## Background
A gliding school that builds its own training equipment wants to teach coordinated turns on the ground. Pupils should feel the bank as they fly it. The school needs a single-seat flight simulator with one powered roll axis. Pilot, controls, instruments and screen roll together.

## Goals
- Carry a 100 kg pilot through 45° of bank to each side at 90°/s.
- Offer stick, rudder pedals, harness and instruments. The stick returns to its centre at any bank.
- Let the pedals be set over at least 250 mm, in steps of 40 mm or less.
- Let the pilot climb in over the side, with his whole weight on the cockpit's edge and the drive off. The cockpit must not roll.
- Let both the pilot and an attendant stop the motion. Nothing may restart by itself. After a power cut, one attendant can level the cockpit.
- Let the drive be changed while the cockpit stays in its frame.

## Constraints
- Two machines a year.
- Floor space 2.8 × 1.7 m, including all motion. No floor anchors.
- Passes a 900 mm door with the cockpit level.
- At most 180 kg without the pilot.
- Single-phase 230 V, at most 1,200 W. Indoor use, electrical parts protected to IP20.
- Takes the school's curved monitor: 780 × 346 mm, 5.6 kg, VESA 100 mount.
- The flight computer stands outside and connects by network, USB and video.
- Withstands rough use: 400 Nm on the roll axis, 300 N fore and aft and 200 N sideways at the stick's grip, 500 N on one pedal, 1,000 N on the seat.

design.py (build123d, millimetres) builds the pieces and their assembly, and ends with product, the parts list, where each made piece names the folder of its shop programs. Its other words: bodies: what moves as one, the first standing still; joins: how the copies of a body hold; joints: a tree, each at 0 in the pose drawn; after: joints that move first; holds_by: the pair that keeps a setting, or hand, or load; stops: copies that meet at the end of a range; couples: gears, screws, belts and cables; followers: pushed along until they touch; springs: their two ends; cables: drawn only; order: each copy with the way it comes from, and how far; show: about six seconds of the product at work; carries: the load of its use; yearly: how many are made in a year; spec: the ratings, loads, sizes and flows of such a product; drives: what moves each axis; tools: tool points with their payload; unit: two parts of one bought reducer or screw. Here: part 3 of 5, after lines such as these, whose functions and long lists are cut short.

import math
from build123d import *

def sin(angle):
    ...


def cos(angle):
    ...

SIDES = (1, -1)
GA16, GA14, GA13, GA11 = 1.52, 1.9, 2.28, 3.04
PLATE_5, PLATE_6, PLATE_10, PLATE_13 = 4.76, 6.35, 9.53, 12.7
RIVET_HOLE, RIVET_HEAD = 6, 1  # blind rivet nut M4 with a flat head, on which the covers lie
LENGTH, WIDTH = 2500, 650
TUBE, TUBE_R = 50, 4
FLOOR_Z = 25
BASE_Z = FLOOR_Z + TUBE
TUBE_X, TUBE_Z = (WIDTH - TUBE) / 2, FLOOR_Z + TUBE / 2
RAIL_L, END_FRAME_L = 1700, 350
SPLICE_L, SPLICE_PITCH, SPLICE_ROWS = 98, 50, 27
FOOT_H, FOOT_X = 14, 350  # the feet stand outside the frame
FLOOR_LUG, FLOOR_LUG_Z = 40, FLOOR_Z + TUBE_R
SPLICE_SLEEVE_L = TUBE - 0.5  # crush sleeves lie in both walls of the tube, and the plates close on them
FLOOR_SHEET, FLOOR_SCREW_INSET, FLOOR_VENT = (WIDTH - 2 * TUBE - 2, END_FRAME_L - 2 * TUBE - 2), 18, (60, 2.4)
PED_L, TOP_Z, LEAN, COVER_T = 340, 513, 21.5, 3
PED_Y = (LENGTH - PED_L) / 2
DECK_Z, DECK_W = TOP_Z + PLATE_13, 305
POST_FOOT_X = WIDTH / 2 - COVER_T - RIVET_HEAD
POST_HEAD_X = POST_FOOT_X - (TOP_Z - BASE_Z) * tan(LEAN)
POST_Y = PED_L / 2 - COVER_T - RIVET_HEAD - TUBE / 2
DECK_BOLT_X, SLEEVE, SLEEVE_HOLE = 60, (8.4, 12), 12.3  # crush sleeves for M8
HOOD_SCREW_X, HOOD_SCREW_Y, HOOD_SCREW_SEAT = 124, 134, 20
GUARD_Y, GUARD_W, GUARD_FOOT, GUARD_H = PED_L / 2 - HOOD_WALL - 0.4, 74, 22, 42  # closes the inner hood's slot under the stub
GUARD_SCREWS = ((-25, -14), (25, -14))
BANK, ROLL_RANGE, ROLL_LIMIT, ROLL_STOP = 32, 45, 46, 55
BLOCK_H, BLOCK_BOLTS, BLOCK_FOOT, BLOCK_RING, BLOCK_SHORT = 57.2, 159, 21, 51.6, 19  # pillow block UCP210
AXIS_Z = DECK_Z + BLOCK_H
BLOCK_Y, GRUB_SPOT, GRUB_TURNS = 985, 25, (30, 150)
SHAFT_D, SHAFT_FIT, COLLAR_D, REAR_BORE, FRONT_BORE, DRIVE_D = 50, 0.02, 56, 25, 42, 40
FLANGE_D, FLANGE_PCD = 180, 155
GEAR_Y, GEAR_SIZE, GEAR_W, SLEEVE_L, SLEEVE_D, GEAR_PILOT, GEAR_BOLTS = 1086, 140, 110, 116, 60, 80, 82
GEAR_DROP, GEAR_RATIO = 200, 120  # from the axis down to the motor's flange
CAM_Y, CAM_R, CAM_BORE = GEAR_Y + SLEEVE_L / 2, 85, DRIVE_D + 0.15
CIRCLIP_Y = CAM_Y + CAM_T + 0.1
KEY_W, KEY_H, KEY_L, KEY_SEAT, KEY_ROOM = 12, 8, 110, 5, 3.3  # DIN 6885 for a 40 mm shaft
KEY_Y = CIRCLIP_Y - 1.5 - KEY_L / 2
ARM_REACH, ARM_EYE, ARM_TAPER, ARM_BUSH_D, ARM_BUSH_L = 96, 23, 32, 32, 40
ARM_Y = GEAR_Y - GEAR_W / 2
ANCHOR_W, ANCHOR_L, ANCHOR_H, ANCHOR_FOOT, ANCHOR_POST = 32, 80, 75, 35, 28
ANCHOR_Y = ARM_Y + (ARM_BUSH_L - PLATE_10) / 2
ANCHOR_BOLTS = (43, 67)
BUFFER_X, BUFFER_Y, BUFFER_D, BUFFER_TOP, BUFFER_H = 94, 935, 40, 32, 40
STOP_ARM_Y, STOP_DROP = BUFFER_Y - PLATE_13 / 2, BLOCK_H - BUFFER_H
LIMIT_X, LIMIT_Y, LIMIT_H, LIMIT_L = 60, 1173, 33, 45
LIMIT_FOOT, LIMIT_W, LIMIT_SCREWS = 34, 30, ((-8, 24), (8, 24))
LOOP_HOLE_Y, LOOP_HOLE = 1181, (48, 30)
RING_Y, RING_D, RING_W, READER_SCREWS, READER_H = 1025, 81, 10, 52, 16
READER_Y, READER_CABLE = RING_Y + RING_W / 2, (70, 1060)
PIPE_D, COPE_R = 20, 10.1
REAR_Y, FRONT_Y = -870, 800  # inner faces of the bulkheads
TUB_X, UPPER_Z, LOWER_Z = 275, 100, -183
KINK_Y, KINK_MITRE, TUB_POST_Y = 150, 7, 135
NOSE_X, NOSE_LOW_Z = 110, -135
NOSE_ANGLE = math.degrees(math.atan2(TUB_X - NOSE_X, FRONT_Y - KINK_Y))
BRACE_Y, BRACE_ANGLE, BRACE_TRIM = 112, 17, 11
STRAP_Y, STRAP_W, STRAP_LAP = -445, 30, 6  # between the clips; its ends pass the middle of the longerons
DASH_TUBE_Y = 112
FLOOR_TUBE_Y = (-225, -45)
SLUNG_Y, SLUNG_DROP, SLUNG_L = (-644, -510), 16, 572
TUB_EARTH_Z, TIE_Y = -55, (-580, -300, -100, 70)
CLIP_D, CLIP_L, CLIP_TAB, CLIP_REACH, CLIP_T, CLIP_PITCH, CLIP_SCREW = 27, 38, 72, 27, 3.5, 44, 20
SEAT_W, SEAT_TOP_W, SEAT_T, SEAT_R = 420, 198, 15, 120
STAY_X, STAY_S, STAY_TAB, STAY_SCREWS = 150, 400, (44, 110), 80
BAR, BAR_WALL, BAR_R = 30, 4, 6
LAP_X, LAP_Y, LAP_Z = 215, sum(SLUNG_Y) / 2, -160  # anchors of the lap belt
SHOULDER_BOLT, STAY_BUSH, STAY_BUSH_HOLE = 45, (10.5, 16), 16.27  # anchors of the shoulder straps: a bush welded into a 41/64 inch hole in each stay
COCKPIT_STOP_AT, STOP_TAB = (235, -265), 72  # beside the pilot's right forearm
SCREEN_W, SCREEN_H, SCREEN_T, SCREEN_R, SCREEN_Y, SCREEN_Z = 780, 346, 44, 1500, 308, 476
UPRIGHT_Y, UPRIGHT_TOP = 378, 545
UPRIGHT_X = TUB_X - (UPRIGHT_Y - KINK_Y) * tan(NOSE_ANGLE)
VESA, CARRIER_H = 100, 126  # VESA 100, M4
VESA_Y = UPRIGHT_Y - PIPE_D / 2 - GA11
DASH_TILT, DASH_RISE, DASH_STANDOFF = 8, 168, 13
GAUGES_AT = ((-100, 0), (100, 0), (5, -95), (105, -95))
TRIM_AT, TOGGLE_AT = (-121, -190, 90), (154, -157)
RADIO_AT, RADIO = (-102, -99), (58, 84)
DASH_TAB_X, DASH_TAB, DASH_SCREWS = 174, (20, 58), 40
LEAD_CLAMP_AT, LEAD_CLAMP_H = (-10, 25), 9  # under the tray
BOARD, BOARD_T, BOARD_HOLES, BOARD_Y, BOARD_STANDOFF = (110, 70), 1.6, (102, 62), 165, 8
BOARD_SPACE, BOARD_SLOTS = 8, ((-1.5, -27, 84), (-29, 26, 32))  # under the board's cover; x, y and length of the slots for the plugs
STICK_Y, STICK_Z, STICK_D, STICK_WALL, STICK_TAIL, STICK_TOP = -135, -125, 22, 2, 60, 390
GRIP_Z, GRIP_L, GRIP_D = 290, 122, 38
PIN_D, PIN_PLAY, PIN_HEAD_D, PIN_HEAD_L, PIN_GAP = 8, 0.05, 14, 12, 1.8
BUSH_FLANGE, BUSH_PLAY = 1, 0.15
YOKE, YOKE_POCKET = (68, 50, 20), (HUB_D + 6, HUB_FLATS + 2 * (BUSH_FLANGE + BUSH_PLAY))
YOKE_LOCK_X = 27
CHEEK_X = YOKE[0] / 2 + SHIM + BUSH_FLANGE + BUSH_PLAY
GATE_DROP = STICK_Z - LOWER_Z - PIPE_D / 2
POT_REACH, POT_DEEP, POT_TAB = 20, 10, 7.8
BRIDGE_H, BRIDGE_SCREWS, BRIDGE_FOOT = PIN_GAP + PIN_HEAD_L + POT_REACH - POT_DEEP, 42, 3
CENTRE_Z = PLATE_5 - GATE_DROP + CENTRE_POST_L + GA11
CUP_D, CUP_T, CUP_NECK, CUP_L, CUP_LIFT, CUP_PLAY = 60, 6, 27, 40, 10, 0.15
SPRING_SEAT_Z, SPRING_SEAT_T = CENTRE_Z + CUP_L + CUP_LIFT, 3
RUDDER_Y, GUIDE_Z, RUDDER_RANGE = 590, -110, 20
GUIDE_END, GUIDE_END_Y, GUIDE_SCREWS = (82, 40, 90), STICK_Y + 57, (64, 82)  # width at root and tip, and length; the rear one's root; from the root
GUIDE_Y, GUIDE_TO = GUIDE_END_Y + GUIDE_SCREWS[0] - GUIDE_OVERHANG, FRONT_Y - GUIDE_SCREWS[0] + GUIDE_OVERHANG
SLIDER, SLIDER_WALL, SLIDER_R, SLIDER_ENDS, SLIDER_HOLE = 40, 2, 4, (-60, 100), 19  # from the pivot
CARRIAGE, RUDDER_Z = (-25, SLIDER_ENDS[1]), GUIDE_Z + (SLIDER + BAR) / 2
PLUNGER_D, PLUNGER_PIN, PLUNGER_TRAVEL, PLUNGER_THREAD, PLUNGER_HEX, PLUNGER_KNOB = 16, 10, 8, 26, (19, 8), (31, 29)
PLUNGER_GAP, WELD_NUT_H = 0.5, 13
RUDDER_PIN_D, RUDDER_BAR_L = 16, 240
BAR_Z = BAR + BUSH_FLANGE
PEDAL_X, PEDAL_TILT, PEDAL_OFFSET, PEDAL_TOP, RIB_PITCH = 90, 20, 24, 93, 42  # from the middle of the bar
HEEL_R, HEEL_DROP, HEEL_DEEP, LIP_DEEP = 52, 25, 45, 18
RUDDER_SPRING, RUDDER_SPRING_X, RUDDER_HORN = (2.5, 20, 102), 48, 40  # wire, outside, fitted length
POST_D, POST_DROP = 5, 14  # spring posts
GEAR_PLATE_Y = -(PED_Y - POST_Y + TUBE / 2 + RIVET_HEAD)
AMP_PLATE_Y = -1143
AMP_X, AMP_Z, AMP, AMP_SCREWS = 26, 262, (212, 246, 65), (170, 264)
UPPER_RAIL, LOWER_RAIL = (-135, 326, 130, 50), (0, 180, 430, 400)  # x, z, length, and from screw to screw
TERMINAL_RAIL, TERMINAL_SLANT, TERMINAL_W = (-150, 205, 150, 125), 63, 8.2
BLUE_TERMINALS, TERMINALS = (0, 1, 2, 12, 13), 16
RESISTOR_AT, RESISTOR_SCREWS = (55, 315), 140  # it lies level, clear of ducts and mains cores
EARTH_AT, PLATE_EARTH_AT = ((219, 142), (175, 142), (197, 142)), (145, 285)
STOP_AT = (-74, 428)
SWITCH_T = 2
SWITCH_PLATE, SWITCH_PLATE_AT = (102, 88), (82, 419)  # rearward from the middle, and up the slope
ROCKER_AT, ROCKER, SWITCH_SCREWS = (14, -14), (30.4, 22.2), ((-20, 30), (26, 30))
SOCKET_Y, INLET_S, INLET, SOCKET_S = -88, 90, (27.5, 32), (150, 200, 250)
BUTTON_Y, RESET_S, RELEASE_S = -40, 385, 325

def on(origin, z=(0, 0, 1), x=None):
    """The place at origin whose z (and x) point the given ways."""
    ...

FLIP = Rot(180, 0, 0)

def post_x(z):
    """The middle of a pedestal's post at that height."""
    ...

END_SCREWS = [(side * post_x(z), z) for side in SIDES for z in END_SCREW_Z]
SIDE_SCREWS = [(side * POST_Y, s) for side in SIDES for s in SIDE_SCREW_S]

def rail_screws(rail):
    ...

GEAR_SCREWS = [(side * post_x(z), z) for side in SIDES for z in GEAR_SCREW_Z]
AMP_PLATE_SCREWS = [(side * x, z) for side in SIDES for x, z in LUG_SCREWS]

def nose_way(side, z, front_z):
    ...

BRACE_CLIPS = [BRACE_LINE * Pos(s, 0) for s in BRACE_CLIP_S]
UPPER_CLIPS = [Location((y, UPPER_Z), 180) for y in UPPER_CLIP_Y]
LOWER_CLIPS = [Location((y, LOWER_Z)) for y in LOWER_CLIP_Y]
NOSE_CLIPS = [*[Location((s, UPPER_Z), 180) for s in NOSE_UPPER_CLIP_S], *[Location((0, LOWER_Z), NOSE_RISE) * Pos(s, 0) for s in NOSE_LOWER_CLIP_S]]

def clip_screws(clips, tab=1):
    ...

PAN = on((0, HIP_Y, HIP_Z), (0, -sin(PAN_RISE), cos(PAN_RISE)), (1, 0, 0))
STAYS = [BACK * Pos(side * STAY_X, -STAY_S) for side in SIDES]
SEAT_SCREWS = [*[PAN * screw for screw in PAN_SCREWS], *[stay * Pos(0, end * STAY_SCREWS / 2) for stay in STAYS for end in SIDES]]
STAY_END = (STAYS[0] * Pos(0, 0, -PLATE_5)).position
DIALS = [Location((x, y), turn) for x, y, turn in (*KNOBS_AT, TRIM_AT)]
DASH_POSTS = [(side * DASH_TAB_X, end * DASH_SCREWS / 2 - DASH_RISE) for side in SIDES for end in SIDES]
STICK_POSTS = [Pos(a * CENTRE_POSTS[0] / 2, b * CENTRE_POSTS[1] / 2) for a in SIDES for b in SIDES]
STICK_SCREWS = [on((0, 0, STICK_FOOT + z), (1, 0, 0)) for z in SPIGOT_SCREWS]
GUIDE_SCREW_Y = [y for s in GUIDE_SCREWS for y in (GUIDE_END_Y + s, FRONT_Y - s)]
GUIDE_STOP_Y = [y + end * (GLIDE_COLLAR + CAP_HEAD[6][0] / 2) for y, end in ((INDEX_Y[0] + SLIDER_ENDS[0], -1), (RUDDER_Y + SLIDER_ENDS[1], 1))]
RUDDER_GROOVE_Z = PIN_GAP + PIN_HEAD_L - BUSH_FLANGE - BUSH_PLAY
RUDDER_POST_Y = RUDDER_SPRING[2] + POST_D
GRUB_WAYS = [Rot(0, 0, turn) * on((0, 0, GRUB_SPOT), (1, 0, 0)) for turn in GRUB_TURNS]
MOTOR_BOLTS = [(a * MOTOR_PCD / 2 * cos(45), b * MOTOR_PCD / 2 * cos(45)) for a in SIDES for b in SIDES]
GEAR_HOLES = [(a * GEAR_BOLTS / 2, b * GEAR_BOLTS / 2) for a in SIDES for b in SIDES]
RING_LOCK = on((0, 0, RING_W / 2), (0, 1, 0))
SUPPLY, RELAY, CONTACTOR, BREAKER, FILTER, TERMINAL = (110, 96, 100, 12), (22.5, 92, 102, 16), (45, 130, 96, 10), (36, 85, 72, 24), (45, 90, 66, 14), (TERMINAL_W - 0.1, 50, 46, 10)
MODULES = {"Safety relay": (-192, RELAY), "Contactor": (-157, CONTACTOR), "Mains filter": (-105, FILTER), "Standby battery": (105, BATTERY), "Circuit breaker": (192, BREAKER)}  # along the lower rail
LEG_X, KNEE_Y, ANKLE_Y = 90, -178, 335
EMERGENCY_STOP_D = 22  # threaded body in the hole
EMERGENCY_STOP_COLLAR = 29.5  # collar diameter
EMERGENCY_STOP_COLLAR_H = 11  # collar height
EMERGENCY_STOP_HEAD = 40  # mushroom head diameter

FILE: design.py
EMERGENCY_STOP_HEAD_H = 19  # head height
EMERGENCY_STOP_RISE = 39  # head's top above the panel, without a key
EMERGENCY_STOP_TRAVEL = 5  # travel to the latch
EMERGENCY_STOP_KEY_D = 0  # lock barrel in the head, 0 for twist release
EMERGENCY_STOP_PANEL = 2  # panel thickness that it is drawn for
EMERGENCY_STOP_MAX_PANEL = 5  # thickest panel
EMERGENCY_STOP_NUT = 29  # fixing ring diameter
EMERGENCY_STOP_NUT_H = 6  # fixing ring height
EMERGENCY_STOP_DEEP = 47  # depth behind the panel's front, without solder tabs
EMERGENCY_STOP_BLOCK_W = 10  # width of one contact block
EMERGENCY_STOP_BLOCK_L = 38  # length of the contact blocks
EMERGENCY_STOP_BLOCKS = 2  # contact blocks side by side
EMERGENCY_STOP_SCREW = 5.5  # head of a terminal screw, turned from behind (0: solder tabs)
EMERGENCY_STOP_TERM_W = 0  # solder tab's width (0: screw terminals)
EMERGENCY_STOP_TERM_T = 0  # solder tab's thickness
EMERGENCY_STOP_TERM_L = 0  # solder tab's length


def make_emergency_stop_body():
    with BuildPart() as body:
        Cylinder(EMERGENCY_STOP_COLLAR / 2, EMERGENCY_STOP_COLLAR_H, align=(Align.CENTER, Align.CENTER, Align.MIN))
        fillet(body.edges().group_by(Axis.Z)[-1], 1.2)
        Cylinder(EMERGENCY_STOP_D / 2, EMERGENCY_STOP_MAX_PANEL + EMERGENCY_STOP_NUT_H + 2, rotation=(180, 0, 0), align=(Align.CENTER, Align.CENTER, Align.MIN))
        with Locations((0, 0, EMERGENCY_STOP_COLLAR_H)):
            Cylinder(0.41 * EMERGENCY_STOP_D + 0.15, 2 * EMERGENCY_STOP_TRAVEL + 2, mode=Mode.SUBTRACT)  # the head's stem slides here
    return body.part


def make_emergency_stop_head():
    with BuildPart() as head:
        with Locations((0, 0, EMERGENCY_STOP_RISE - EMERGENCY_STOP_HEAD_H / 2)):
            Cylinder(EMERGENCY_STOP_HEAD / 2, EMERGENCY_STOP_HEAD_H)
        fillet(head.edges().group_by(Axis.Z)[-1], 0.5 * EMERGENCY_STOP_HEAD_H)
        fillet(head.edges().group_by(Axis.Z)[0], 1.5)
        with Locations((0, 0, EMERGENCY_STOP_COLLAR_H - 0.8)):
            Cylinder(0.41 * EMERGENCY_STOP_D, EMERGENCY_STOP_RISE - EMERGENCY_STOP_COLLAR_H - 2, align=(Align.CENTER, Align.CENTER, Align.MIN))
        if EMERGENCY_STOP_KEY_D:
            with Locations((0, 0, EMERGENCY_STOP_RISE - 1)):
                Cylinder(EMERGENCY_STOP_KEY_D / 2, 5, align=(Align.CENTER, Align.CENTER, Align.MIN))
            with Locations((0, 0, EMERGENCY_STOP_RISE + 4)):
                Box(2, 0.55 * EMERGENCY_STOP_KEY_D, 6, mode=Mode.SUBTRACT)  # keyway
        else:
            with BuildSketch(Plane.XY.offset(EMERGENCY_STOP_RISE)):  # arrows that show the way to turn
                for a in (0, 120, 240):
                    SlotArc(CenterArc((0, 0), 0.19 * EMERGENCY_STOP_HEAD, a, 60), 0.035 * EMERGENCY_STOP_HEAD)
                    with Locations(Location((0.19 * EMERGENCY_STOP_HEAD * math.cos(math.radians(a)), 0.19 * EMERGENCY_STOP_HEAD * math.sin(math.radians(a)), 0), (0, 0, a + 30))):
                        RegularPolygon(0.07 * EMERGENCY_STOP_HEAD, 3)
            extrude(amount=-0.7, mode=Mode.SUBTRACT)
    return head.part


def make_emergency_stop_nut():
    with BuildPart() as nut:
        with Locations((0, 0, -EMERGENCY_STOP_PANEL - EMERGENCY_STOP_NUT_H / 2)):
            Cylinder(EMERGENCY_STOP_NUT / 2, EMERGENCY_STOP_NUT_H)
            with PolarLocations(EMERGENCY_STOP_NUT / 2, 12):
                Cylinder(0.05 * EMERGENCY_STOP_NUT, EMERGENCY_STOP_NUT_H, mode=Mode.SUBTRACT)
            Cylinder(EMERGENCY_STOP_D / 2, EMERGENCY_STOP_NUT_H, mode=Mode.SUBTRACT)
    return nut.part


def make_emergency_stop_contacts():
    top = -EMERGENCY_STOP_MAX_PANEL - EMERGENCY_STOP_NUT_H - 2
    with BuildPart() as contacts:
        with Locations((0, 0, top - 3)):
            Box(EMERGENCY_STOP_COLLAR, EMERGENCY_STOP_COLLAR, 6)  # coupling on the body's end
        fillet(contacts.edges().filter_by(Axis.Z), 2)
        with Locations((0, 0, (top - 6 - EMERGENCY_STOP_DEEP) / 2)):
            with GridLocations(EMERGENCY_STOP_BLOCK_W, 0, EMERGENCY_STOP_BLOCKS, 1):
                Box(EMERGENCY_STOP_BLOCK_W - 0.3, EMERGENCY_STOP_BLOCK_L, EMERGENCY_STOP_DEEP + top - 6)
        if EMERGENCY_STOP_SCREW:
            with GridLocations(EMERGENCY_STOP_BLOCK_W, EMERGENCY_STOP_BLOCK_L, EMERGENCY_STOP_BLOCKS, 2):
                with Locations((0, 0, 8 - EMERGENCY_STOP_DEEP)):
                    Box(4.5, 12, 4.5, mode=Mode.SUBTRACT)  # the wire goes in at the block's end
            with GridLocations(EMERGENCY_STOP_BLOCK_W, EMERGENCY_STOP_BLOCK_L - 10, EMERGENCY_STOP_BLOCKS, 2):
                with Locations((0, 0, -EMERGENCY_STOP_DEEP)):
                    Cylinder(EMERGENCY_STOP_SCREW / 2 + 0.5, 6, mode=Mode.SUBTRACT)
                with Locations((0, 0, 2.2 - EMERGENCY_STOP_DEEP)):
                    Cylinder(EMERGENCY_STOP_SCREW / 2, 2.4)  # terminal screw, sunk
                with Locations((0, 0, 1 - EMERGENCY_STOP_DEEP)):
                    Box(EMERGENCY_STOP_SCREW, 1, 1.6, mode=Mode.SUBTRACT)
        else:
            with Locations((0, 0, -EMERGENCY_STOP_DEEP - EMERGENCY_STOP_TERM_L / 2)):
                with GridLocations(EMERGENCY_STOP_BLOCK_W, EMERGENCY_STOP_BLOCK_L - 1.6 * EMERGENCY_STOP_TERM_W, EMERGENCY_STOP_BLOCKS, 2):
                    Box(EMERGENCY_STOP_TERM_W, EMERGENCY_STOP_TERM_T, EMERGENCY_STOP_TERM_L)
    return contacts.part


PANEL_PUSH_BUTTON_BARREL = 22  # barrel thread, major diameter
PANEL_PUSH_BUTTON_HEAD = 25  # head diameter
PANEL_PUSH_BUTTON_HEAD_H = 2.2  # head height
PANEL_PUSH_BUTTON_BUTTON = 17  # button diameter
PANEL_PUSH_BUTTON_RAISE = 0.3  # how far the button stands above the head
PANEL_PUSH_BUTTON_TRAVEL = 3  # button travel
PANEL_PUSH_BUTTON_THREAD_L = 16  # threaded length behind the panel's front
PANEL_PUSH_BUTTON_DEPTH = 30  # depth behind the panel's front, without the tabs
PANEL_PUSH_BUTTON_TABS = [[-5.5, 0], [0, 0], [5.5, 0]]  # tabs' places, x and y
PANEL_PUSH_BUTTON_TAB_L = 7  # tab length
PANEL_PUSH_BUTTON_NUT = 25  # nut across flats
PANEL_PUSH_BUTTON_PANEL = 2  # panel thickness for which the nut is drawn
PANEL_PUSH_BUTTON_RING = []  # diameter of the light ring, on lit sizes


def make_panel_push_button_body():
    with BuildPart() as body:
        with Locations((0, 0, PANEL_PUSH_BUTTON_HEAD_H / 2)):
            Cylinder(PANEL_PUSH_BUTTON_HEAD / 2, PANEL_PUSH_BUTTON_HEAD_H)
        chamfer(body.edges().sort_by(Axis.Z)[-1], 0.8)
        with Locations((0, 0, -PANEL_PUSH_BUTTON_THREAD_L / 2)):
            Cylinder(PANEL_PUSH_BUTTON_BARREL / 2, PANEL_PUSH_BUTTON_THREAD_L)
        with Locations((0, 0, -PANEL_PUSH_BUTTON_DEPTH / 2)):
            Cylinder(PANEL_PUSH_BUTTON_BARREL / 2 - 1, PANEL_PUSH_BUTTON_DEPTH)  # plastic switch block
        with Locations(*[(x, y, -PANEL_PUSH_BUTTON_DEPTH - PANEL_PUSH_BUTTON_TAB_L / 2) for x, y in PANEL_PUSH_BUTTON_TABS]):
            Box(0.5, 2.2 if PANEL_PUSH_BUTTON_BARREL < 14 else 2.8, PANEL_PUSH_BUTTON_TAB_L)
        with Locations(*[Location((x, y, -PANEL_PUSH_BUTTON_DEPTH - PANEL_PUSH_BUTTON_TAB_L + 2), (0, 90, 0)) for x, y in PANEL_PUSH_BUTTON_TABS]):
            Cylinder(0.6, 1, mode=Mode.SUBTRACT)
        for ring in PANEL_PUSH_BUTTON_RING:  # light ring round the button
            with Locations((0, 0, PANEL_PUSH_BUTTON_HEAD_H)):
                Cylinder(ring / 2, 0.5, mode=Mode.SUBTRACT)
        with Locations((0, 0, PANEL_PUSH_BUTTON_HEAD_H - 2.6 - PANEL_PUSH_BUTTON_TRAVEL)):
            Cylinder(PANEL_PUSH_BUTTON_BUTTON / 2 + 0.1, 9, align=(Align.CENTER, Align.CENTER, Align.MIN), mode=Mode.SUBTRACT)
    return body.part


def make_panel_push_button_button():
    with BuildPart() as button:
        with Locations((0, 0, PANEL_PUSH_BUTTON_HEAD_H - 2.5)):
            Cylinder(PANEL_PUSH_BUTTON_BUTTON / 2, 2.5 + PANEL_PUSH_BUTTON_RAISE, align=(Align.CENTER, Align.CENTER, Align.MIN))
        fillet(button.edges().sort_by(Axis.Z)[-1], 0.25)
    return button.part


def make_panel_push_button_nut():
    with BuildPart() as nut:
        with BuildSketch(Plane.XY.offset(-PANEL_PUSH_BUTTON_PANEL)):
            RegularPolygon(PANEL_PUSH_BUTTON_NUT / 2, 6, major_radius=False)
            Circle(PANEL_PUSH_BUTTON_BARREL / 2 + 0.04, mode=Mode.SUBTRACT)
        extrude(amount=-3)
    return nut.part


LIT_ROCKER_SWITCH_L = 32  # rim length, in front of the panel
LIT_ROCKER_SWITCH_W = 25  # rim width
LIT_ROCKER_SWITCH_RIM = 2.2  # rim thickness
LIT_ROCKER_SWITCH_CUT_L = 30.2  # cut-out length
LIT_ROCKER_SWITCH_CUT_W = 22.2  # cut-out width
LIT_ROCKER_SWITCH_PANEL_MIN = 0.8  # thinnest panel
LIT_ROCKER_SWITCH_PANEL_MAX = 3  # thickest panel
LIT_ROCKER_SWITCH_DEPTH = 17  # body depth behind the panel's front, without the tabs
LIT_ROCKER_SWITCH_TILT = 8  # tilt of the rocker to either side
LIT_ROCKER_SWITCH_TAB_W = 6.3  # width of the push-on tabs
LIT_ROCKER_SWITCH_TAB_L = 9  # length of the tabs
LIT_ROCKER_SWITCH_TABS = [[0, -5.5], [0, 5.5], [10, -5.5], [10, 5.5]]  # tabs' places, x and y


def make_lit_rocker_switch_housing():
    with BuildPart() as housing:
        with Locations((0, 0, LIT_ROCKER_SWITCH_RIM / 2)):
            Box(LIT_ROCKER_SWITCH_L, LIT_ROCKER_SWITCH_W, LIT_ROCKER_SWITCH_RIM)
        fillet(housing.edges().filter_by(Axis.Z), 1)
        chamfer(housing.faces().sort_by(Axis.Z)[-1].edges(), 0.5)
        with Locations((0, 0, -LIT_ROCKER_SWITCH_DEPTH / 2)):
            Box(LIT_ROCKER_SWITCH_CUT_L - 0.3, LIT_ROCKER_SWITCH_CUT_W - 0.3, LIT_ROCKER_SWITCH_DEPTH)
        with BuildSketch(Plane.XZ):  # snap wedges at both ends; their slopes take every panel thickness
            end = LIT_ROCKER_SWITCH_CUT_L / 2
            Polygon((end - 0.2, -LIT_ROCKER_SWITCH_PANEL_MIN), (end + 0.1, -LIT_ROCKER_SWITCH_PANEL_MIN), (end + 0.6, -LIT_ROCKER_SWITCH_PANEL_MAX), (end - 0.2, -LIT_ROCKER_SWITCH_DEPTH * 0.65), align=None)
            mirror(about=Plane.YZ)
        extrude(amount=LIT_ROCKER_SWITCH_CUT_W * 0.22, both=True)
        with Locations((0, 0, -2.5 - LIT_ROCKER_SWITCH_L / 10)):  # well for the rocker
            Box(LIT_ROCKER_SWITCH_CUT_L - 2.3, LIT_ROCKER_SWITCH_CUT_W - 1.7, LIT_ROCKER_SWITCH_L, align=(Align.CENTER, Align.CENTER, Align.MIN), mode=Mode.SUBTRACT)
        with Locations(Location((0, 0, LIT_ROCKER_SWITCH_RIM / 2), (90, 0, 0))):
            Cylinder(0.65, LIT_ROCKER_SWITCH_CUT_W - 0.8, mode=Mode.SUBTRACT)  # the rocker's pivots snap in here
        with Locations(*[(x, y, -LIT_ROCKER_SWITCH_DEPTH - LIT_ROCKER_SWITCH_TAB_L / 2) for x, y in LIT_ROCKER_SWITCH_TABS]):
            Box(0.8, LIT_ROCKER_SWITCH_TAB_W, LIT_ROCKER_SWITCH_TAB_L)
        with Locations(*[Location((x, y, -LIT_ROCKER_SWITCH_DEPTH - LIT_ROCKER_SWITCH_TAB_L * 0.6), (0, 90, 0)) for x, y in LIT_ROCKER_SWITCH_TABS]):
            Cylinder(LIT_ROCKER_SWITCH_TAB_W / 7, 2, mode=Mode.SUBTRACT)
    return housing.part


def make_lit_rocker_switch_rocker():
    r, slope = LIT_ROCKER_SWITCH_CUT_L / 2 - 1.3, math.tan(math.radians(LIT_ROCKER_SWITCH_TILT))
    top = LIT_ROCKER_SWITCH_RIM / 2 + 0.3  # height of the V's bottom above the pivot
    with BuildPart() as level:
        with BuildSketch(Plane.XZ):
            Circle(r)
            Polygon((0, top), (r, top + r * slope), (r, -2), (-r, -2), (-r, top + r * slope), align=None, mode=Mode.INTERSECT)
        extrude(amount=LIT_ROCKER_SWITCH_CUT_W / 2 - 1, both=True)
        with Locations(Location((0, 0, 0), (90, 0, 0))):
            Cylinder(0.6, LIT_ROCKER_SWITCH_CUT_W - 0.9)
        with BuildSketch(Plane(Location((0.55 * r, 0, top + 0.55 * r * slope), (0, -LIT_ROCKER_SWITCH_TILT, 0)))):
            Rectangle(r * 0.4, 0.6)  # I: on
        extrude(amount=-0.2, mode=Mode.SUBTRACT)
        with BuildSketch(Plane(Location((-0.55 * r, 0, top + 0.55 * r * slope), (0, LIT_ROCKER_SWITCH_TILT, 0)))):
            Circle(r * 0.2)  # O: off
            Circle(r * 0.2 - 0.5, mode=Mode.SUBTRACT)
        extrude(amount=-0.2, mode=Mode.SUBTRACT)
    with BuildPart() as rocker:
        with Locations(Location((0, 0, LIT_ROCKER_SWITCH_RIM / 2), (0, -LIT_ROCKER_SWITCH_TILT, 0))):
            add(level.part)
    return rocker.part


IEC_INLET_W = 31  # overall width
IEC_INLET_H = 36  # overall height
IEC_INLET_CORE = 31  # width of the flange without its screw lugs
IEC_INLET_T = 3  # flange thickness
IEC_INLET_CUT_W = 27.5  # cut-out width
IEC_INLET_CUT_H = 32  # cut-out height
IEC_INLET_CUT_R = 2  # largest corner radius of the cut-out
IEC_INLET_SCREWS = []  # screws from the middle, along x; none if it snaps in
IEC_INLET_SCREW = 3.4  # screw hole, countersunk for M3
IEC_INLET_CLIPS = [-1, 1]  # sides with a snap, -1 and 1; none if it is screwed
IEC_INLET_PANEL = 3  # panel thickness (snap-in: exact, screwed: the most)
IEC_INLET_INLET_Y = 5  # middle of the inlet above the middle of the cut-out
IEC_INLET_FUSE_Y = [-10.2]  # middle of the fuse drawer; none without a fuse
IEC_INLET_BEHIND = 24  # depth of the body behind the panel's outside
IEC_INLET_TAB = 6.3  # tab width, 0.8 thick
IEC_INLET_TAB_L = 8  # tab length


def make_iec_inlet_inlet():
    floor = IEC_INLET_T - 16.5  # the pins stand on it
    with BuildPart() as inlet:
        with BuildSketch():
            RectangleRounded(IEC_INLET_CORE, IEC_INLET_H, 2)
            for x in IEC_INLET_SCREWS:
                with Locations((x, 0)):
                    Circle(IEC_INLET_W / 2 - abs(x))
            make_hull()
        extrude(amount=IEC_INLET_T)
        with BuildSketch():
            RectangleRounded(IEC_INLET_CUT_W - 0.4, IEC_INLET_CUT_H - 0.4, IEC_INLET_CUT_R + 0.3)
        extrude(amount=-IEC_INLET_BEHIND)
        with BuildSketch(Plane.XY.offset(IEC_INLET_T)):
            with Locations((0, IEC_INLET_INLET_Y)):
                Polygon((-12.3, -8.3), (12.3, -8.3), (12.3, 3.3), (7.3, 8.3), (-7.3, 8.3), (-12.3, 3.3), align=None)
        extrude(amount=-16.5, mode=Mode.SUBTRACT)
        with Locations((-7, IEC_INLET_INLET_Y - 2, floor - 0.5), (7, IEC_INLET_INLET_Y - 2, floor - 0.5), (0, IEC_INLET_INLET_Y + 2, floor - 0.5)):
            Box(2, 4, 15.5, align=(Align.CENTER, Align.CENTER, Align.MIN))
        with Locations((-7, IEC_INLET_INLET_Y - 2, -IEC_INLET_BEHIND), (7, IEC_INLET_INLET_Y - 2, -IEC_INLET_BEHIND), (0, IEC_INLET_INLET_Y + 2, -IEC_INLET_BEHIND)):
            Box(0.8, IEC_INLET_TAB, 2 * IEC_INLET_TAB_L)
        for x in IEC_INLET_SCREWS:
            with Locations((x, 0, IEC_INLET_T)):
                CounterSinkHole(IEC_INLET_SCREW / 2, 3.2)
        for side in IEC_INLET_CLIPS:  # snaps that spring out behind the panel
            with BuildSketch(Plane.XZ):
                Polygon((side * (IEC_INLET_CUT_W / 2 - 0.5), -IEC_INLET_PANEL - 0.1), (side * (IEC_INLET_CUT_W / 2 + 1), -IEC_INLET_PANEL - 0.1), (side * (IEC_INLET_CUT_W / 2 - 0.5), -IEC_INLET_PANEL - 7), align=None)
            extrude(amount=4, both=True)
        for y in IEC_INLET_FUSE_Y:
            with BuildSketch(Plane.XY.offset(IEC_INLET_T)):
                with Locations((0, y)):
                    Rectangle(24, 8)
                    Rectangle(23, 7, mode=Mode.SUBTRACT)
                with Locations((0, y + 3)):
                    Rectangle(7, 2)  # notch to pull the drawer out
            extrude(amount=-1.5, mode=Mode.SUBTRACT)
    return inlet.part


# ---------------------------------------------------------------- where each copy stands

def across(place, spots, z=0):
    return [place * Pos(x, y, z) for x, y in spots]


def lifted(places, z):
    return [place * Pos(0, 0, z) for place in places]


def behind(places, z):
    """On the far side of a wall that is z thick, facing the other way."""
    return [place * Pos(0, 0, -z) * FLIP for place in places]


HALF_TURN = Rot(0, 0, 180)
PEDS = REAR, FRONT = Pos(0, -PED_Y, 0), Pos(0, PED_Y, 0) * HALF_TURN
BOTH = [ped * turn for ped in PEDS for turn in (Location(), HALF_TURN)]
END_TUBE_Y, CROSS_TUBE_Y = (TUBE - PED_L) / 2, END_FRAME_L - (TUBE + PED_L) / 2
FEET = [ped * on((side * FOOT_X, y, FLOOR_Z - PLATE_10), x=(side, 0, 0)) for ped in PEDS for y in (END_TUBE_Y, CROSS_TUBE_Y) for side in SIDES]
FRAME_CORNERS = [Location((x * (WIDTH / 2 - TUBE), y, FLOOR_LUG_Z), (0, 0, turn))
                 for x, y, turn in ((-1, END_TUBE_Y + TUBE / 2, 0), (1, END_TUBE_Y + TUBE / 2, 90), (1, CROSS_TUBE_Y - TUBE / 2, 180), (-1, CROSS_TUBE_Y - TUBE / 2, 270))]
SIDE_TUBES = [ped * on((side * TUBE_X, END_TUBE_Y, TUBE_Z), (0, 0, side), (0, 1, 0)) for ped in PEDS for side in SIDES]

SPLICE_BOLTS = [on((side * (WIDTH / 2 + PLATE_5), end * (RAIL_L + way * SPLICE_PITCH) / 2, TUBE_Z + row * SPLICE_ROWS / 2), (side, 0, 0), (0, 1, 0))
                for way in SIDES for end in (-1, 1) for side in SIDES for row in SIDES]
ENDS = [half * on((0, -POST_Y - TUBE / 2 - RIVET_HEAD, 0), (0, -1, 0), (1, 0, 0)) for half in BOTH]
FLANKS = [half * on((POST_FOOT_X, 0, BASE_Z), (cos(LEAN), 0, sin(LEAN)), (0, 1, 0)) * Pos(0, 0, RIVET_HEAD) for half in BOTH]
DECKS = [ped * Pos(0, 0, DECK_Z) for ped in PEDS]
GUARDS = [deck * Pos(0, GUARD_Y) for deck in DECKS]
DECK_BOLTS = [deck * Pos(a * DECK_BOLT_X, b * POST_Y) for deck in DECKS for a in SIDES for b in SIDES]
BLOCKS = [Pos(0, end * BLOCK_Y, DECK_Z) for end in (-1, 1)]
BLOCK_SEATS = [block * Pos(side * BLOCK_BOLTS / 2, 0, BLOCK_FOOT) for block in BLOCKS for side in SIDES]
REDUCER = Pos(0, -GEAR_Y, AXIS_Z)
MOTOR = REDUCER * Pos(0, 0, -GEAR_DROP)
ARM = on((0, -ARM_Y, AXIS_Z), (0, 1, 0), (1, 0, 0))
ANCHOR = Pos(ARM_REACH, -ANCHOR_Y, DECK_Z)
LIMITS = [Pos(side * LIMIT_X, -LIMIT_Y, DECK_Z) for side in SIDES]
LIMIT_SEATS = [limit * on((0, 0, LIMIT_H), (0, 1, 0), (1, 0, 0)) for limit in LIMITS]
READER = Pos(0, READER_Y, DECK_Z)
GEAR_PLATE, AMP_PLATE = (on((0, y, 0), (0, -1, 0), (1, 0, 0)) for y in (GEAR_PLATE_Y, AMP_PLATE_Y))
GEAR_FACE, AMP_FACE = lifted([GEAR_PLATE, AMP_PLATE], PLATE_5)
RAILS = [GEAR_FACE * Pos(*UPPER_RAIL[:2]), GEAR_FACE * Pos(*LOWER_RAIL[:2]), AMP_FACE * Location(TERMINAL_RAIL[:2], TERMINAL_SLANT)]
TERMINAL_ROW = [RAILS[2] * Pos((k - (TERMINALS - 1) / 2) * TERMINAL_W, 0) for k in range(TERMINALS)]
AMPLIFIER, RESISTOR = AMP_FACE * Pos(AMP_X, AMP_Z), GEAR_FACE * Location(RESISTOR_AT, -90)
EARTHS = [*across(AMP_PLATE, EARTH_AT), GEAR_FACE * Location(PLATE_EARTH_AT, 180)]
COVER_SCREWS = [*[s for end in ENDS for s in across(end, END_SCREWS)], *[s for flank in FLANKS for s in across(flank, SIDE_SCREWS)]]
POSTS = [half * on((post_x(BASE_Z), end * POST_Y, BASE_Z), (0, 1, 0), (-sin(LEAN), 0, cos(LEAN))) for half in BOTH for end in SIDES]
SWITCH_FACE = FLANKS[1] * Pos(*SWITCH_PLATE_AT, COVER_T + SWITCH_T)
SOCKETS = across(FLANKS[0], [(SOCKET_Y, s) for s in SOCKET_S], COVER_T)
REAR_STOP = ENDS[0] * Pos(*STOP_AT, COVER_T)
BUTTONS = RESET, RELEASE = across(FLANKS[0], [(BUTTON_Y, RESET_S), (BUTTON_Y, RELEASE_S)], COVER_T)
DISC_T = 1


def stop_button(name, face, panel):
    return {f"{name} disc": [face], **{f"{name} {part}": [face * Pos(0, 0, DISC_T)] for part in ("body", "head", "contacts")}, f"{name} nut": lifted([face], EMERGENCY_STOP_PANEL - panel)}


def push_button(name, face):
    return {f"{name} body": [face], f"{name} nut": lifted([face], PANEL_PUSH_BUTTON_PANEL - COVER_T)}


FRAME_AT = {
    "Floor rail": [on((side * TUBE_X, 0, TUBE_Z), x=(0, 1, 0)) for side in SIDES],
    "Side tube": SIDE_TUBES,
    "End tube": [ped * Pos(0, END_TUBE_Y, TUBE_Z) for ped in PEDS],
    "Cross tube": [ped * Pos(0, CROSS_TUBE_Y, TUBE_Z) for ped in PEDS],
    "Outrigger": FEET,
    "Floor lug": [REAR * corner for corner in FRAME_CORNERS],
    "Pedestal floor": [REAR * Pos(0, (END_TUBE_Y + CROSS_TUBE_Y) / 2, FLOOR_LUG_Z - GA16)],
    "Floor screw": behind([REAR * corner * Pos(FLOOR_SCREW_INSET, FLOOR_SCREW_INSET) for corner in FRAME_CORNERS], GA16),
    "Levelling foot": lifted(FEET, FOOT_H - FLOOR_Z + PLATE_10),
    "Foot nut": lifted(FEET, PLATE_10),
    "Splice plate": [on((side * TUBE_X + face * TUBE / 2, end * RAIL_L / 2, TUBE_Z), (face, 0, 0), (0, 1, 0)) for end in (-1, 1) for side in SIDES for face in SIDES],
    "Splice bolt": SPLICE_BOLTS,
    "Splice nut": behind(SPLICE_BOLTS, TUBE + 2 * PLATE_5),
    "Crush sleeve": behind(SPLICE_BOLTS, PLATE_5 + (TUBE - SPLICE_SLEEVE_L) / 2),
    "Grommet": [SIDE_TUBES[k] * on(((PED_L - TUBE) / 2, TUBE / 2, 0), (0, 1, 0)) for k in (0, 3)],
    "Post": POSTS[1:3] + POSTS[4:],
    "Plate post": [POSTS[0], POSTS[3]],
    "Top cross tube": [half * on((0, -POST_Y, TOP_Z - TUBE / 2), (0, -1, 0), (1, 0, 0)) for half in BOTH],
    "Top side tube": [half * on((POST_HEAD_X - TUBE / 2, 0, TOP_Z - TUBE / 2), x=(0, 1, 0)) for half in BOTH],
    "Rear top plate": [REAR * Pos(0, 0, TOP_Z)],
    "Front top plate": [FRONT * Pos(0, 0, TOP_Z)],
    "Deck sleeve": behind(DECK_BOLTS, PLATE_13),
    "Deck grommet": [Pos(*READER_CABLE, DECK_Z)],
    "Cable grip": [Pos(0, -LOOP_HOLE_Y, DECK_Z)],
    "Top plate screw": DECK_BOLTS,
    "Top plate nut": behind(DECK_BOLTS, PLATE_13 + TUBE),
    "Stop cover": ENDS[:1],
    "End cover": ENDS[3:],
    "Forward cover": ENDS[1:3],
    "Socket cover": FLANKS[:1],
    "Switch cover": FLANKS[1:2],
    "Left cover": FLANKS[2:3],
    "Right cover": FLANKS[3:],
    "Rivet nut": lifted(COVER_SCREWS + across(GEAR_PLATE, GEAR_SCREWS), -RIVET_HEAD),
    "Cover screw": lifted(COVER_SCREWS, COVER_T),
    "Stub guard": GUARDS,
    "Guard screw": [s for guard in GUARDS for s in across(guard, GUARD_SCREWS, GA13)],
    "Inner hood": [deck * Pos(0, PED_L / 2) for deck in DECKS],
    "Middle hood": DECKS,
    "Outer hood": [deck * HALF_TURN * Pos(0, PED_L / 2) for deck in DECKS],
    "Hood screw": [deck * Pos(a * HOOD_SCREW_X, b * HOOD_SCREW_Y, HOOD_SCREW_SEAT) for deck in DECKS for a in SIDES for b in SIDES],
    "Pillow block": BLOCKS,
    "Block washer": BLOCK_SEATS,
    "Block bolt": lifted(BLOCK_SEATS, 3),
    "Block nut": behind(BLOCK_SEATS, BLOCK_FOOT + PLATE_13),
    "Reducer case": [REDUCER],
    "Motor case": [MOTOR],
    "Motor screw": behind(across(MOTOR, MOTOR_BOLTS), 10),
    "Torque arm": [ARM],
    "Arm screw": across(ARM, GEAR_HOLES, PLATE_10),
    "Arm bush": [ARM * Pos(ARM_REACH, 0, ARM_Y - ANCHOR_Y)],
    "Arm pin": [ARM * Pos(ARM_REACH, 0, ARM_Y - ANCHOR_Y + ARM_BUSH_L)],
    "Torque anchor": [ANCHOR],
    "Anchor screw": across(ANCHOR, [(0, -y) for y in ANCHOR_BOLTS], ANCHOR_FOOT),
    "Buffer": [Pos(side * BUFFER_X, -BUFFER_Y, DECK_Z) for side in SIDES],
    "Limit bracket": LIMITS,
    "Limit screw": [s for limit in LIMITS for s in across(limit, [(x, -y) for x, y in LIMIT_SCREWS], GA13)],
    "Limit switch": behind(LIMIT_SEATS, CIRCLIP_Y + 2 - LIMIT_Y),
    "Limit nut": [*LIMIT_SEATS, *behind(LIMIT_SEATS, GA13)],
    "Encoder reader": [READER],
    "Reader screw": across(READER, [(side * READER_SCREWS / 2, 0) for side in SIDES], 3),
    "Mounting plate": [GEAR_PLATE],
    "Mounting screw": across(GEAR_FACE, GEAR_SCREWS),
    "Upper rail": RAILS[:1],
    "Lower rail": RAILS[1:2],
    "Terminal rail": RAILS[2:],
    "Rail screw": [s for rail, size in zip(RAILS, (UPPER_RAIL, LOWER_RAIL, TERMINAL_RAIL)) for s in across(rail, rail_screws(size), 1)],
    "Power supply": RAILS[:1],
    "Supply terminals": across(RAILS[0], [(0, end * (SUPPLY[1] - 12) / 2) for end in SIDES], SUPPLY[2] - SUPPLY[3]),
    **{name: [GEAR_FACE * Pos(x, LOWER_RAIL[1])] for name, (x, _) in MODULES.items()},
    "Braking resistor": [RESISTOR],
    "Resistor screw": across(RESISTOR, [(0, end * RESISTOR_SCREWS / 2) for end in SIDES], 2),
    "Top duct": [GEAR_FACE * Pos(0, 432)],
    "Side duct": [GEAR_FACE * Location((-post_x(195), 195), 90 - LEAN)],
    "Bottom duct": [GEAR_FACE * Pos(0, 98)],
    "Long floor duct": [REAR * Pos(-63, END_TUBE_Y, BASE_Z)],
    "Short floor duct": [REAR * Pos(190, END_TUBE_Y, BASE_Z)],
    "Plate lug": [AMP_PLATE * Rot(0, 180, 0)],
    "Earth bracket": lifted([AMP_PLATE], -PLATE_5),
    "Amplifier plate": [AMP_PLATE],
    "Amplifier plate screw": across(AMP_FACE, AMP_PLATE_SCREWS),
    "Amplifier": [AMPLIFIER],
    "Amplifier terminals": [AMPLIFIER * Pos(20, AMP[1] / 2 + 4, 23)],
    "Amplifier screw": across(AMPLIFIER, [(a * AMP_SCREWS[0] / 2, b * AMP_SCREWS[1] / 2) for a in SIDES for b in SIDES], 2),
    "Grey terminal": [place for k, place in enumerate(TERMINAL_ROW) if k not in BLUE_TERMINALS],
    "Blue terminal": [TERMINAL_ROW[k] for k in BLUE_TERMINALS],
    "Earth lug": EARTHS,
    "Earth washer": lifted(EARTHS, 1),
    "Earth screw": lifted(EARTHS, 1.5),
    "Switch plate": lifted([SWITCH_FACE], -SWITCH_T),
    "Mains switch": across(SWITCH_FACE, [ROCKER_AT]),
    "Mains rocker": across(SWITCH_FACE, [ROCKER_AT]),
    "Switch screw": across(SWITCH_FACE, SWITCH_SCREWS),
    "Switch nut": behind(across(SWITCH_FACE, SWITCH_SCREWS), SWITCH_T + COVER_T),
    "Mains inlet": across(FLANKS[0], [(SOCKET_Y, INLET_S)], COVER_T),
    "Video socket": SOCKETS[:1],
    "USB socket": SOCKETS[1:2],
    "Network socket": SOCKETS[2:],
    "Socket nut": behind(SOCKETS, COVER_T),
    **stop_button("Rear stop", REAR_STOP, COVER_T),
    **push_button("Reset button", RESET),
    **push_button("Release button", RELEASE),
}
ROTOR_AT = {"Motor shaft": [MOTOR], "Reducer input": [MOTOR]}

# All that follows is in the tub's coordinates.
TUB = Location((0, 0, AXIS_Z), (0, -BANK, 0))
BULKHEADS = REAR_END, FRONT_END = on((0, REAR_Y, 0), (0, -1, 0), (1, 0, 0)), on((0, FRONT_Y, 0), (0, 1, 0), (-1, 0, 0))
KINKS = [(side, z, nose_way(side, z, front_z)) for z, front_z in ((UPPER_Z, UPPER_Z), (LOWER_Z, NOSE_LOW_Z)) for side in SIDES]
NOSE_TUBES = [on((side * TUB_X, KINK_Y, z), Vector(0, 1, 0).cross(way), way) for side, z, way in KINKS]
TUB_SIDES = [on((side * TUB_X, 0, 0), (1, 0, 0), (0, 1, 0)) for side in SIDES]
NOSE_SIDES = [on((side * TUB_X, KINK_Y, 0), (cos(NOSE_ANGLE), side * sin(NOSE_ANGLE), 0), (-side * sin(NOSE_ANGLE), cos(NOSE_ANGLE), 0)) for side in SIDES]
OUTWARD = [Location(), Rot(0, 180, 0)]  # turns a clip of the right and of the left side to face outward
SINGLE_CLIPS = [plane * clip * out for side, nose, out in zip(TUB_SIDES, NOSE_SIDES, OUTWARD)
                for plane, clips in ((side, UPPER_CLIPS + LOWER_CLIPS), (nose, NOSE_CLIPS)) for clip in clips]
DOUBLE_CLIPS = [side * clip * out for side, out in zip(TUB_SIDES, OUTWARD) for clip in BRACE_CLIPS]
CLIP_SCREWS = lifted(clip_screws(SINGLE_CLIPS + DOUBLE_CLIPS) + clip_screws(DOUBLE_CLIPS, -1), GA16 / 2 + CLIP_T)
CARRIER = on((0, VESA_Y, SCREEN_Z), (0, 1, 0), (-1, 0, 0))
DASH_TUBE = on((0, DASH_TUBE_Y, UPPER_Z), (0, -cos(DASH_TILT), sin(DASH_TILT)), (1, 0, 0))
DASH = DASH_TUBE * Pos(0, DASH_RISE, PIPE_D / 2 + PLATE_6 + DASH_STANDOFF)
DASH_FACE = DASH * Pos(0, 0, GA11)
DASH_DIALS = [DASH * dial for dial in DIALS]
TRAY_AT = Pos(20, BOARD_Y, UPPER_Z + PIPE_D / 2)
BOARD_POSTS = across(TRAY_AT, [(a * BOARD_HOLES[0] / 2, b * BOARD_HOLES[1] / 2) for a in SIDES for b in SIDES])
COCKPIT_STOP = Pos(*COCKPIT_STOP_AT, UPPER_Z + PIPE_D / 2 + GA11)
LEAD_CLAMP = TRAY_AT * Pos(*LEAD_CLAMP_AT) * FLIP
GIMBAL, SLIDE, RUDDER = Pos(0, STICK_Y, STICK_Z), Pos(0, RUDDER_Y, GUIDE_Z), Pos(0, RUDDER_Y, RUDDER_Z)
LENGTHWISE = Rot(0, 0, 90)
GUIDE_FOOT = GUIDE_Z - BAR / 2
GUIDE_STOPS = [Pos(0, y, GUIDE_FOOT + BAR) for y in GUIDE_STOP_Y]
PLUNGER = Pos(0, RUDDER_Y, GUIDE_FOOT - PLUNGER_GAP - PLUNGER_THREAD) * FLIP
PEDALS = [RUDDER * on((side * PEDAL_X, 0, BAR_Z), (0, -cos(PEDAL_TILT), sin(PEDAL_TILT)), (1, 0, 0)) for side in SIDES]
SOLES = [pedal * Pos(0, -HEEL_DROP, PEDAL_OFFSET) for pedal in PEDALS]
PIN_END = PIN_GAP + PIN_HEAD_L
PITCH_PINS = [GIMBAL * on((side * (CHEEK_X + PLATE_5 + PIN_END), 0, 0), (side, 0, 0), (0, side, 0)) for side in SIDES]
ROLL_PIN = GIMBAL * on((0, -YOKE[1] / 2 - PIN_END, 0), (0, -1, 0), (1, 0, 0))
RUDDER_PIN = RUDDER * Pos(0, 0, BAR_Z + BAR / 2 + PIN_END)
RINGS = [on((0, end * BLOCK_Y, 0), (0, -end, 0), (end, 0, 0)) for end in (-1, 1)]
LAP_ANCHORS = [on((side * LAP_X, LAP_Y, LAP_Z), (side, 0, 0), (0, side, 0)) for side in SIDES]
SHOULDER_ANCHORS = [on((side * (STAY_X - BAR / 2), REAR_Y + SHOULDER_BOLT, STAY_END.Z), (side, 0, 0), (0, side, 0)) for side in SIDES]
TUB_EARTH = on((0, REAR_Y, TUB_EARTH_Z), (0, 1, 0), (-1, 0, 0))
PIN_TOP = (PIN_D - PIN_PLAY) / 2


def sensor(name, pin):
    """A potentiometer on its bridge, over the end of a pin: what goes with the bridge, and what goes with the pin."""
    bridge, pot = pin * Pos(0, 0, -PIN_END), pin * Pos(0, 0, POT_REACH - POT_DEEP) * Rot(0, 180, 0)
    still = {f"{name} bridge": [bridge], f"{name} pot": [pot], f"{name} pot nut": lifted([pot], 2),
             f"{name} bridge screw": across(bridge, [(side * BRIDGE_SCREWS / 2, 0) for side in SIDES], BRIDGE_FOOT)}
    return still, {f"{name} pot shaft": [pot], f"{name} pot screw": [pin * on((0, 7.5, -POT_DEEP / 2), (0, 1, 0))]}


PITCH_SENSOR, ROLL_SENSOR, RUDDER_SENSOR = sensor("Pitch", PITCH_PINS[0]), sensor("Roll", ROLL_PIN), sensor("Rudder", RUDDER_PIN)

TUB_AT = {
    "Rear bulkhead": [REAR_END],
    "Front bulkhead": [FRONT_END],
    "Longeron": [on((side * TUB_X, REAR_Y, z), Vector(0, 1, 0).cross(way), (0, 1, 0)) for side, z, way in KINKS],
    "Upper nose tube": NOSE_TUBES[:2],
    "Lower nose tube": NOSE_TUBES[2:],
    "Tub post": [on((side * TUB_X, TUB_POST_Y, LOWER_Z), (0, 1, 0), (0, 0, 1)) for side in SIDES],
    "Brace": [on((side * TUB_X, BRACE_Y, UPPER_Z), (0, -sin(BRACE_ANGLE), cos(BRACE_ANGLE)), (0, -cos(BRACE_ANGLE), -sin(BRACE_ANGLE))) for side in SIDES],
    "Tub cross tube": [on((-TUB_X, y, z), (0, 1, 0), (1, 0, 0)) for y, z in ((DASH_TUBE_Y, UPPER_Z), *[(y, LOWER_Z) for y in FLOOR_TUBE_Y])],
    "Side strap": [on((side * (TUB_X - PIPE_D / 2), STRAP_Y, (UPPER_Z + LOWER_Z) / 2), (-side, 0, 0), (0, 1, 0)) for side in SIDES],
    "Slung tube": [Pos(0, y, LOWER_Z - SLUNG_DROP) for y in SLUNG_Y],
    "Monitor upright": [on((side * UPRIGHT_X, UPRIGHT_Y, UPPER_Z), way, (0, 0, 1)) for side, _, way in KINKS[:2]],
    "Monitor carrier": [CARRIER],
    "Seat box": [PAN],
    "Seat stay": [on((-side * STAY_X, REAR_Y, STAY_END.Z), (1, 0, 0), (0, 1, 0)) for side in SIDES],
    "Stay tab": lifted(STAYS, -PLATE_5),
    "Dash tab": across(DASH_TUBE, [(side * DASH_TAB_X, 0) for side in SIDES], PIPE_D / 2),
    "Stop tab": lifted([COCKPIT_STOP], -GA11),
    "Board tray": [TRAY_AT],
    "Lead clamp": [LEAD_CLAMP],
    "Stick base": [GIMBAL],
    "Belt anchor": LAP_ANCHORS,
    "Belt buckle": LAP_ANCHORS[:1],
    "Belt reel": LAP_ANCHORS[1:],
    "Belt bolt": lifted(LAP_ANCHORS, PLATE_5),
    "Stay bush": SHOULDER_ANCHORS,
    "Shoulder reel": SHOULDER_ANCHORS,
    "Shoulder bolt": lifted(SHOULDER_ANCHORS, BAR),
    "Guide end": [Pos(0, GUIDE_END_Y, GUIDE_FOOT - PLATE_6), Pos(0, FRONT_Y, GUIDE_FOOT - PLATE_6) * HALF_TURN],
    "Pedal guide": [Pos(0, 0, GUIDE_Z) * LENGTHWISE],
    "Guide plug": [on((0, y, GUIDE_Z), (0, y, 0), (1, 0, 0)) for y in (GUIDE_Y, GUIDE_TO)],
    "Guide screw": [Pos(0, y, GUIDE_FOOT + BAR_WALL) for y in GUIDE_SCREW_Y],
    "Guide stop screw": GUIDE_STOPS,
    "Guide stop nut": behind(GUIDE_STOPS, BAR),
    "Tube plug": [*[on((side * SLUNG_L / 2, y, LOWER_Z - SLUNG_DROP), (side, 0, 0)) for y in SLUNG_Y for side in SIDES], *[Pos(side * UPRIGHT_X, UPRIGHT_Y, UPRIGHT_TOP) for side in SIDES]],
    "Stub grip": [REAR_END],
    "Cable tie": [on((TUB_X, y, LOWER_Z), (0, -1, 0), (1, 0, 0)) for y in TIE_Y],
    "Tub earth lug": [TUB_EARTH],
    "Tub earth washer": lifted([TUB_EARTH], 1),
    "Tub earth screw": lifted([TUB_EARTH], 1.5),
    "Rear stub": [REAR_END],
    "Front stub": [FRONT_END],
    "Stub flange": lifted(BULKHEADS, PLATE_6),
    "Flange screw": [end * Rot(0, 0, 30 + 60 * k) * Pos(FLANGE_PCD / 2, 0) * FLIP for end in BULKHEADS for k in range(6)],
    "Bearing ring": RINGS,
    "Ring grub screw": lifted([ring * grub for ring in RINGS for grub in GRUB_WAYS], (SHAFT_D - SHAFT_FIT) / 2 + 8),
    "Key": [REAR_END * on((0, DRIVE_D / 2 - KEY_SEAT, KEY_Y + REAR_Y), (0, 1, 0), (0, 0, 1))],
    "Reducer output": lifted([REAR_END], GEAR_Y + REAR_Y),
    "Stop arm": lifted([REAR_END], STOP_ARM_Y + REAR_Y),
    "Strike pad": [REAR_END * Pos(0, 0, BUFFER_Y + REAR_Y) * Rot(0, 0, side * ROLL_STOP) * on((side * BUFFER_X, -STOP_DROP, 0), (0, 1, 0), (1, 0, 0)) for side in SIDES],
    "Limit cam": lifted([REAR_END], CAM_Y + REAR_Y),
    "Drive circlip": lifted([REAR_END], CIRCLIP_Y + REAR_Y),
    "Encoder ring": lifted([FRONT_END], RING_Y - FRONT_Y),
    "Encoder set screw": [FRONT_END * Pos(0, 0, RING_Y - FRONT_Y) * RING_LOCK * Pos(0, 0, (SHAFT_D - SHAFT_FIT) / 2 + 12)],
    "Upper panel": lifted(TUB_SIDES, -GA16 / 2),
    "Lower panel": lifted(TUB_SIDES, -GA16 / 2),
    "Nose panel": lifted(NOSE_SIDES, -GA16 / 2),
    "Clip half": [clip * turn for turn in OUTWARD for clip in SINGLE_CLIPS],
    "Double clip half": [clip * turn for turn in OUTWARD for clip in DOUBLE_CLIPS],
    "Clip screw": CLIP_SCREWS,
    "Clip nut": behind(CLIP_SCREWS, GA16 + 2 * CLIP_T),
    "Seat shell": [Location()],
    "Pan screw": lifted(SEAT_SCREWS[:4], SEAT_T),
    "Back screw": lifted(SEAT_SCREWS[4:], SEAT_T),
    "Seat nut": [*behind(SEAT_SCREWS[:4], GA11), *behind(SEAT_SCREWS[4:], PLATE_5)],
    "Monitor": [Pos(0, SCREEN_Y, SCREEN_Z)],
    "Monitor screw": across(CARRIER, [(a * VESA / 2, b * VESA / 2) for a in SIDES for b in SIDES], GA11),
    "Instrument panel": [DASH],
    "Dash standoff": behind(across(DASH_FACE, DASH_POSTS), 0),
    "Dash screw": behind(across(DASH, DASH_POSTS), DASH_STANDOFF + PLATE_6),
    "Large gauge": [DASH_FACE],
    "Large gauge nut": behind([DASH], 0),
    "Gauge": across(DASH_FACE, GAUGES_AT),
    "Gauge nut": behind(across(DASH, GAUGES_AT), 0),
    "Radio": across(DASH_FACE, [RADIO_AT]),
    "Dial pot": DASH_DIALS,
    "Dial pot shaft": DASH_DIALS,
    "Dial pot nut": lifted(DASH_DIALS, GA11),
    "Knob": DASH_DIALS[:3],
    "Trim knob": DASH_DIALS[3:],
    "Toggle switch": across(DASH, [TOGGLE_AT]),
    "Toggle nut": across(DASH_FACE, [TOGGLE_AT]),
    **stop_button("Cockpit stop", COCKPIT_STOP, GA11),
    "Board standoff": BOARD_POSTS,
    "Cockpit board": lifted([TRAY_AT], BOARD_STANDOFF),
    "Board spacer": lifted(BOARD_POSTS, BOARD_STANDOFF + BOARD_T),
    "Board cover": lifted([TRAY_AT], BOARD_STANDOFF + BOARD_T + BOARD_SPACE),
    "Board screw": lifted(BOARD_POSTS, BOARD_STANDOFF + BOARD_T + BOARD_SPACE + COVER_T),
    "Pitch bush": [GIMBAL * on((side * CHEEK_X, 0, 0), (-side, 0, 0)) for side in SIDES],
    "Centring post": lifted([GIMBAL * post for post in STICK_POSTS], PLATE_5 - GATE_DROP),
    "Centring plate": lifted([GIMBAL], CENTRE_Z - GA11),
    "Centring screw": lifted([GIMBAL * post for post in STICK_POSTS], CENTRE_Z),
    **PITCH_SENSOR[0],
    "Dummy": [Location()],
    "Dummy shank": [Pos(side * LEG_X, 0) for side in SIDES],
    "Dummy foot": [Pos(side * LEG_X, 0) for side in SIDES],
}
YOKE_AT = {
    "Stick yoke": [GIMBAL],
    "Pitch pin": PITCH_PINS,
    "Yoke shim": [GIMBAL * on((side * YOKE[0] / 2, 0, 0), (side, 0, 0)) for side in SIDES],
    "Yoke set screw": across(GIMBAL, [(side * YOKE_LOCK_X, 0) for side in SIDES], PIN_TOP + 6),
    "Roll bush": [GIMBAL * on((0, end * YOKE_POCKET[1] / 2, 0), (0, -end, 0)) for end in SIDES],
    **PITCH_SENSOR[1],
    **ROLL_SENSOR[0],
}
STICK_AT = {
    "Stick hub": [GIMBAL],
    "Stick": [GIMBAL],
    "Stick screw": lifted([GIMBAL * screw for screw in STICK_SCREWS], STICK_D / 2),
    "Stick grip": lifted([GIMBAL], GRIP_Z),
    "Roll pin": [ROLL_PIN],
    "Stick set screw": [GIMBAL * on((PIN_TOP + 6, 0, 0), (1, 0, 0))],
    "Spring seat": lifted([GIMBAL], SPRING_SEAT_Z),
    "Stick spring": lifted([GIMBAL], CENTRE_Z + CUP_T),
    **ROLL_SENSOR[1],
}
CUP_AT = {"Centring cup": lifted([GIMBAL], CENTRE_Z)}
CARRIAGE_AT = {
    "Carriage sleeve": [SLIDE * LENGTHWISE],
    "Glide bush": [SLIDE * on((0, y, 0), (0, y, 0), (1, 0, 0)) for y in SLIDER_ENDS],
    "Pedal carriage": [RUDDER * LENGTHWISE],
    "Carriage plug": [RUDDER * on((0, y, 0), (0, y, 0), (1, 0, 0)) for y in CARRIAGE],
    "Rudder stop": lifted([RUDDER], BAR / 2),
    "Weld nut": behind([SLIDE], SLIDER / 2),
    "Plunger lock nut": behind([SLIDE], SLIDER / 2 + WELD_NUT_H),
    "Plunger body": [PLUNGER],
    "Rudder pin": [RUDDER_PIN],
    "Rudder set screw": [RUDDER * on(((RUDDER_PIN_D - PIN_PLAY) / 2 + 8, 0, 0), (1, 0, 0))],
    "Rudder circlip": lifted([RUDDER_PIN], -RUDDER_GROOVE_Z),
    "Fixed spring post": behind(across(RUDDER, [(side * RUDDER_SPRING_X, RUDDER_POST_Y) for side in SIDES]), -BAR / 2),
    "Rudder spring": [RUDDER * on((side * RUDDER_SPRING_X, POST_D / 2, BAR_Z - BAR / 2 - POST_DROP), (0, RUDDER_SPRING[2], -BUSH_FLANGE)) for side in SIDES],
    **RUDDER_SENSOR[1],
}
PLUNGER_AT = {"Plunger pin": [PLUNGER]}
RUDDER_AT = {
    "Rudder bar": lifted([RUDDER], BAR_Z),
    "Bar plug": [RUDDER * on((side * RUDDER_BAR_L / 2, 0, BAR_Z), (side, 0, 0), (0, 1, 0)) for side in SIDES],
    "Rudder bush": [RUDDER * on((0, 0, BAR_Z + end * BAR / 2), (0, 0, end)) for end in SIDES],
    "Pedal rib": [pedal * on(((side * RIB_PITCH - GA11) / 2, 0, 0), (1, 0, 0), (0, 0, -1)) for pedal in PEDALS for side in SIDES],
    "Pedal": SOLES,
    "Heel cup": lifted(SOLES, GA13),
    "Bar spring post": behind(across(RUDDER, [(side * RUDDER_SPRING_X, 0) for side in SIDES]), BAR / 2 - BAR_Z),
    **RUDDER_SENSOR[0],
}
STANDING = {"frame": FRAME_AT, "rotor": ROTOR_AT, "reset": {"Reset button": [RESET]}, "release": {"Release button": [RELEASE]}}
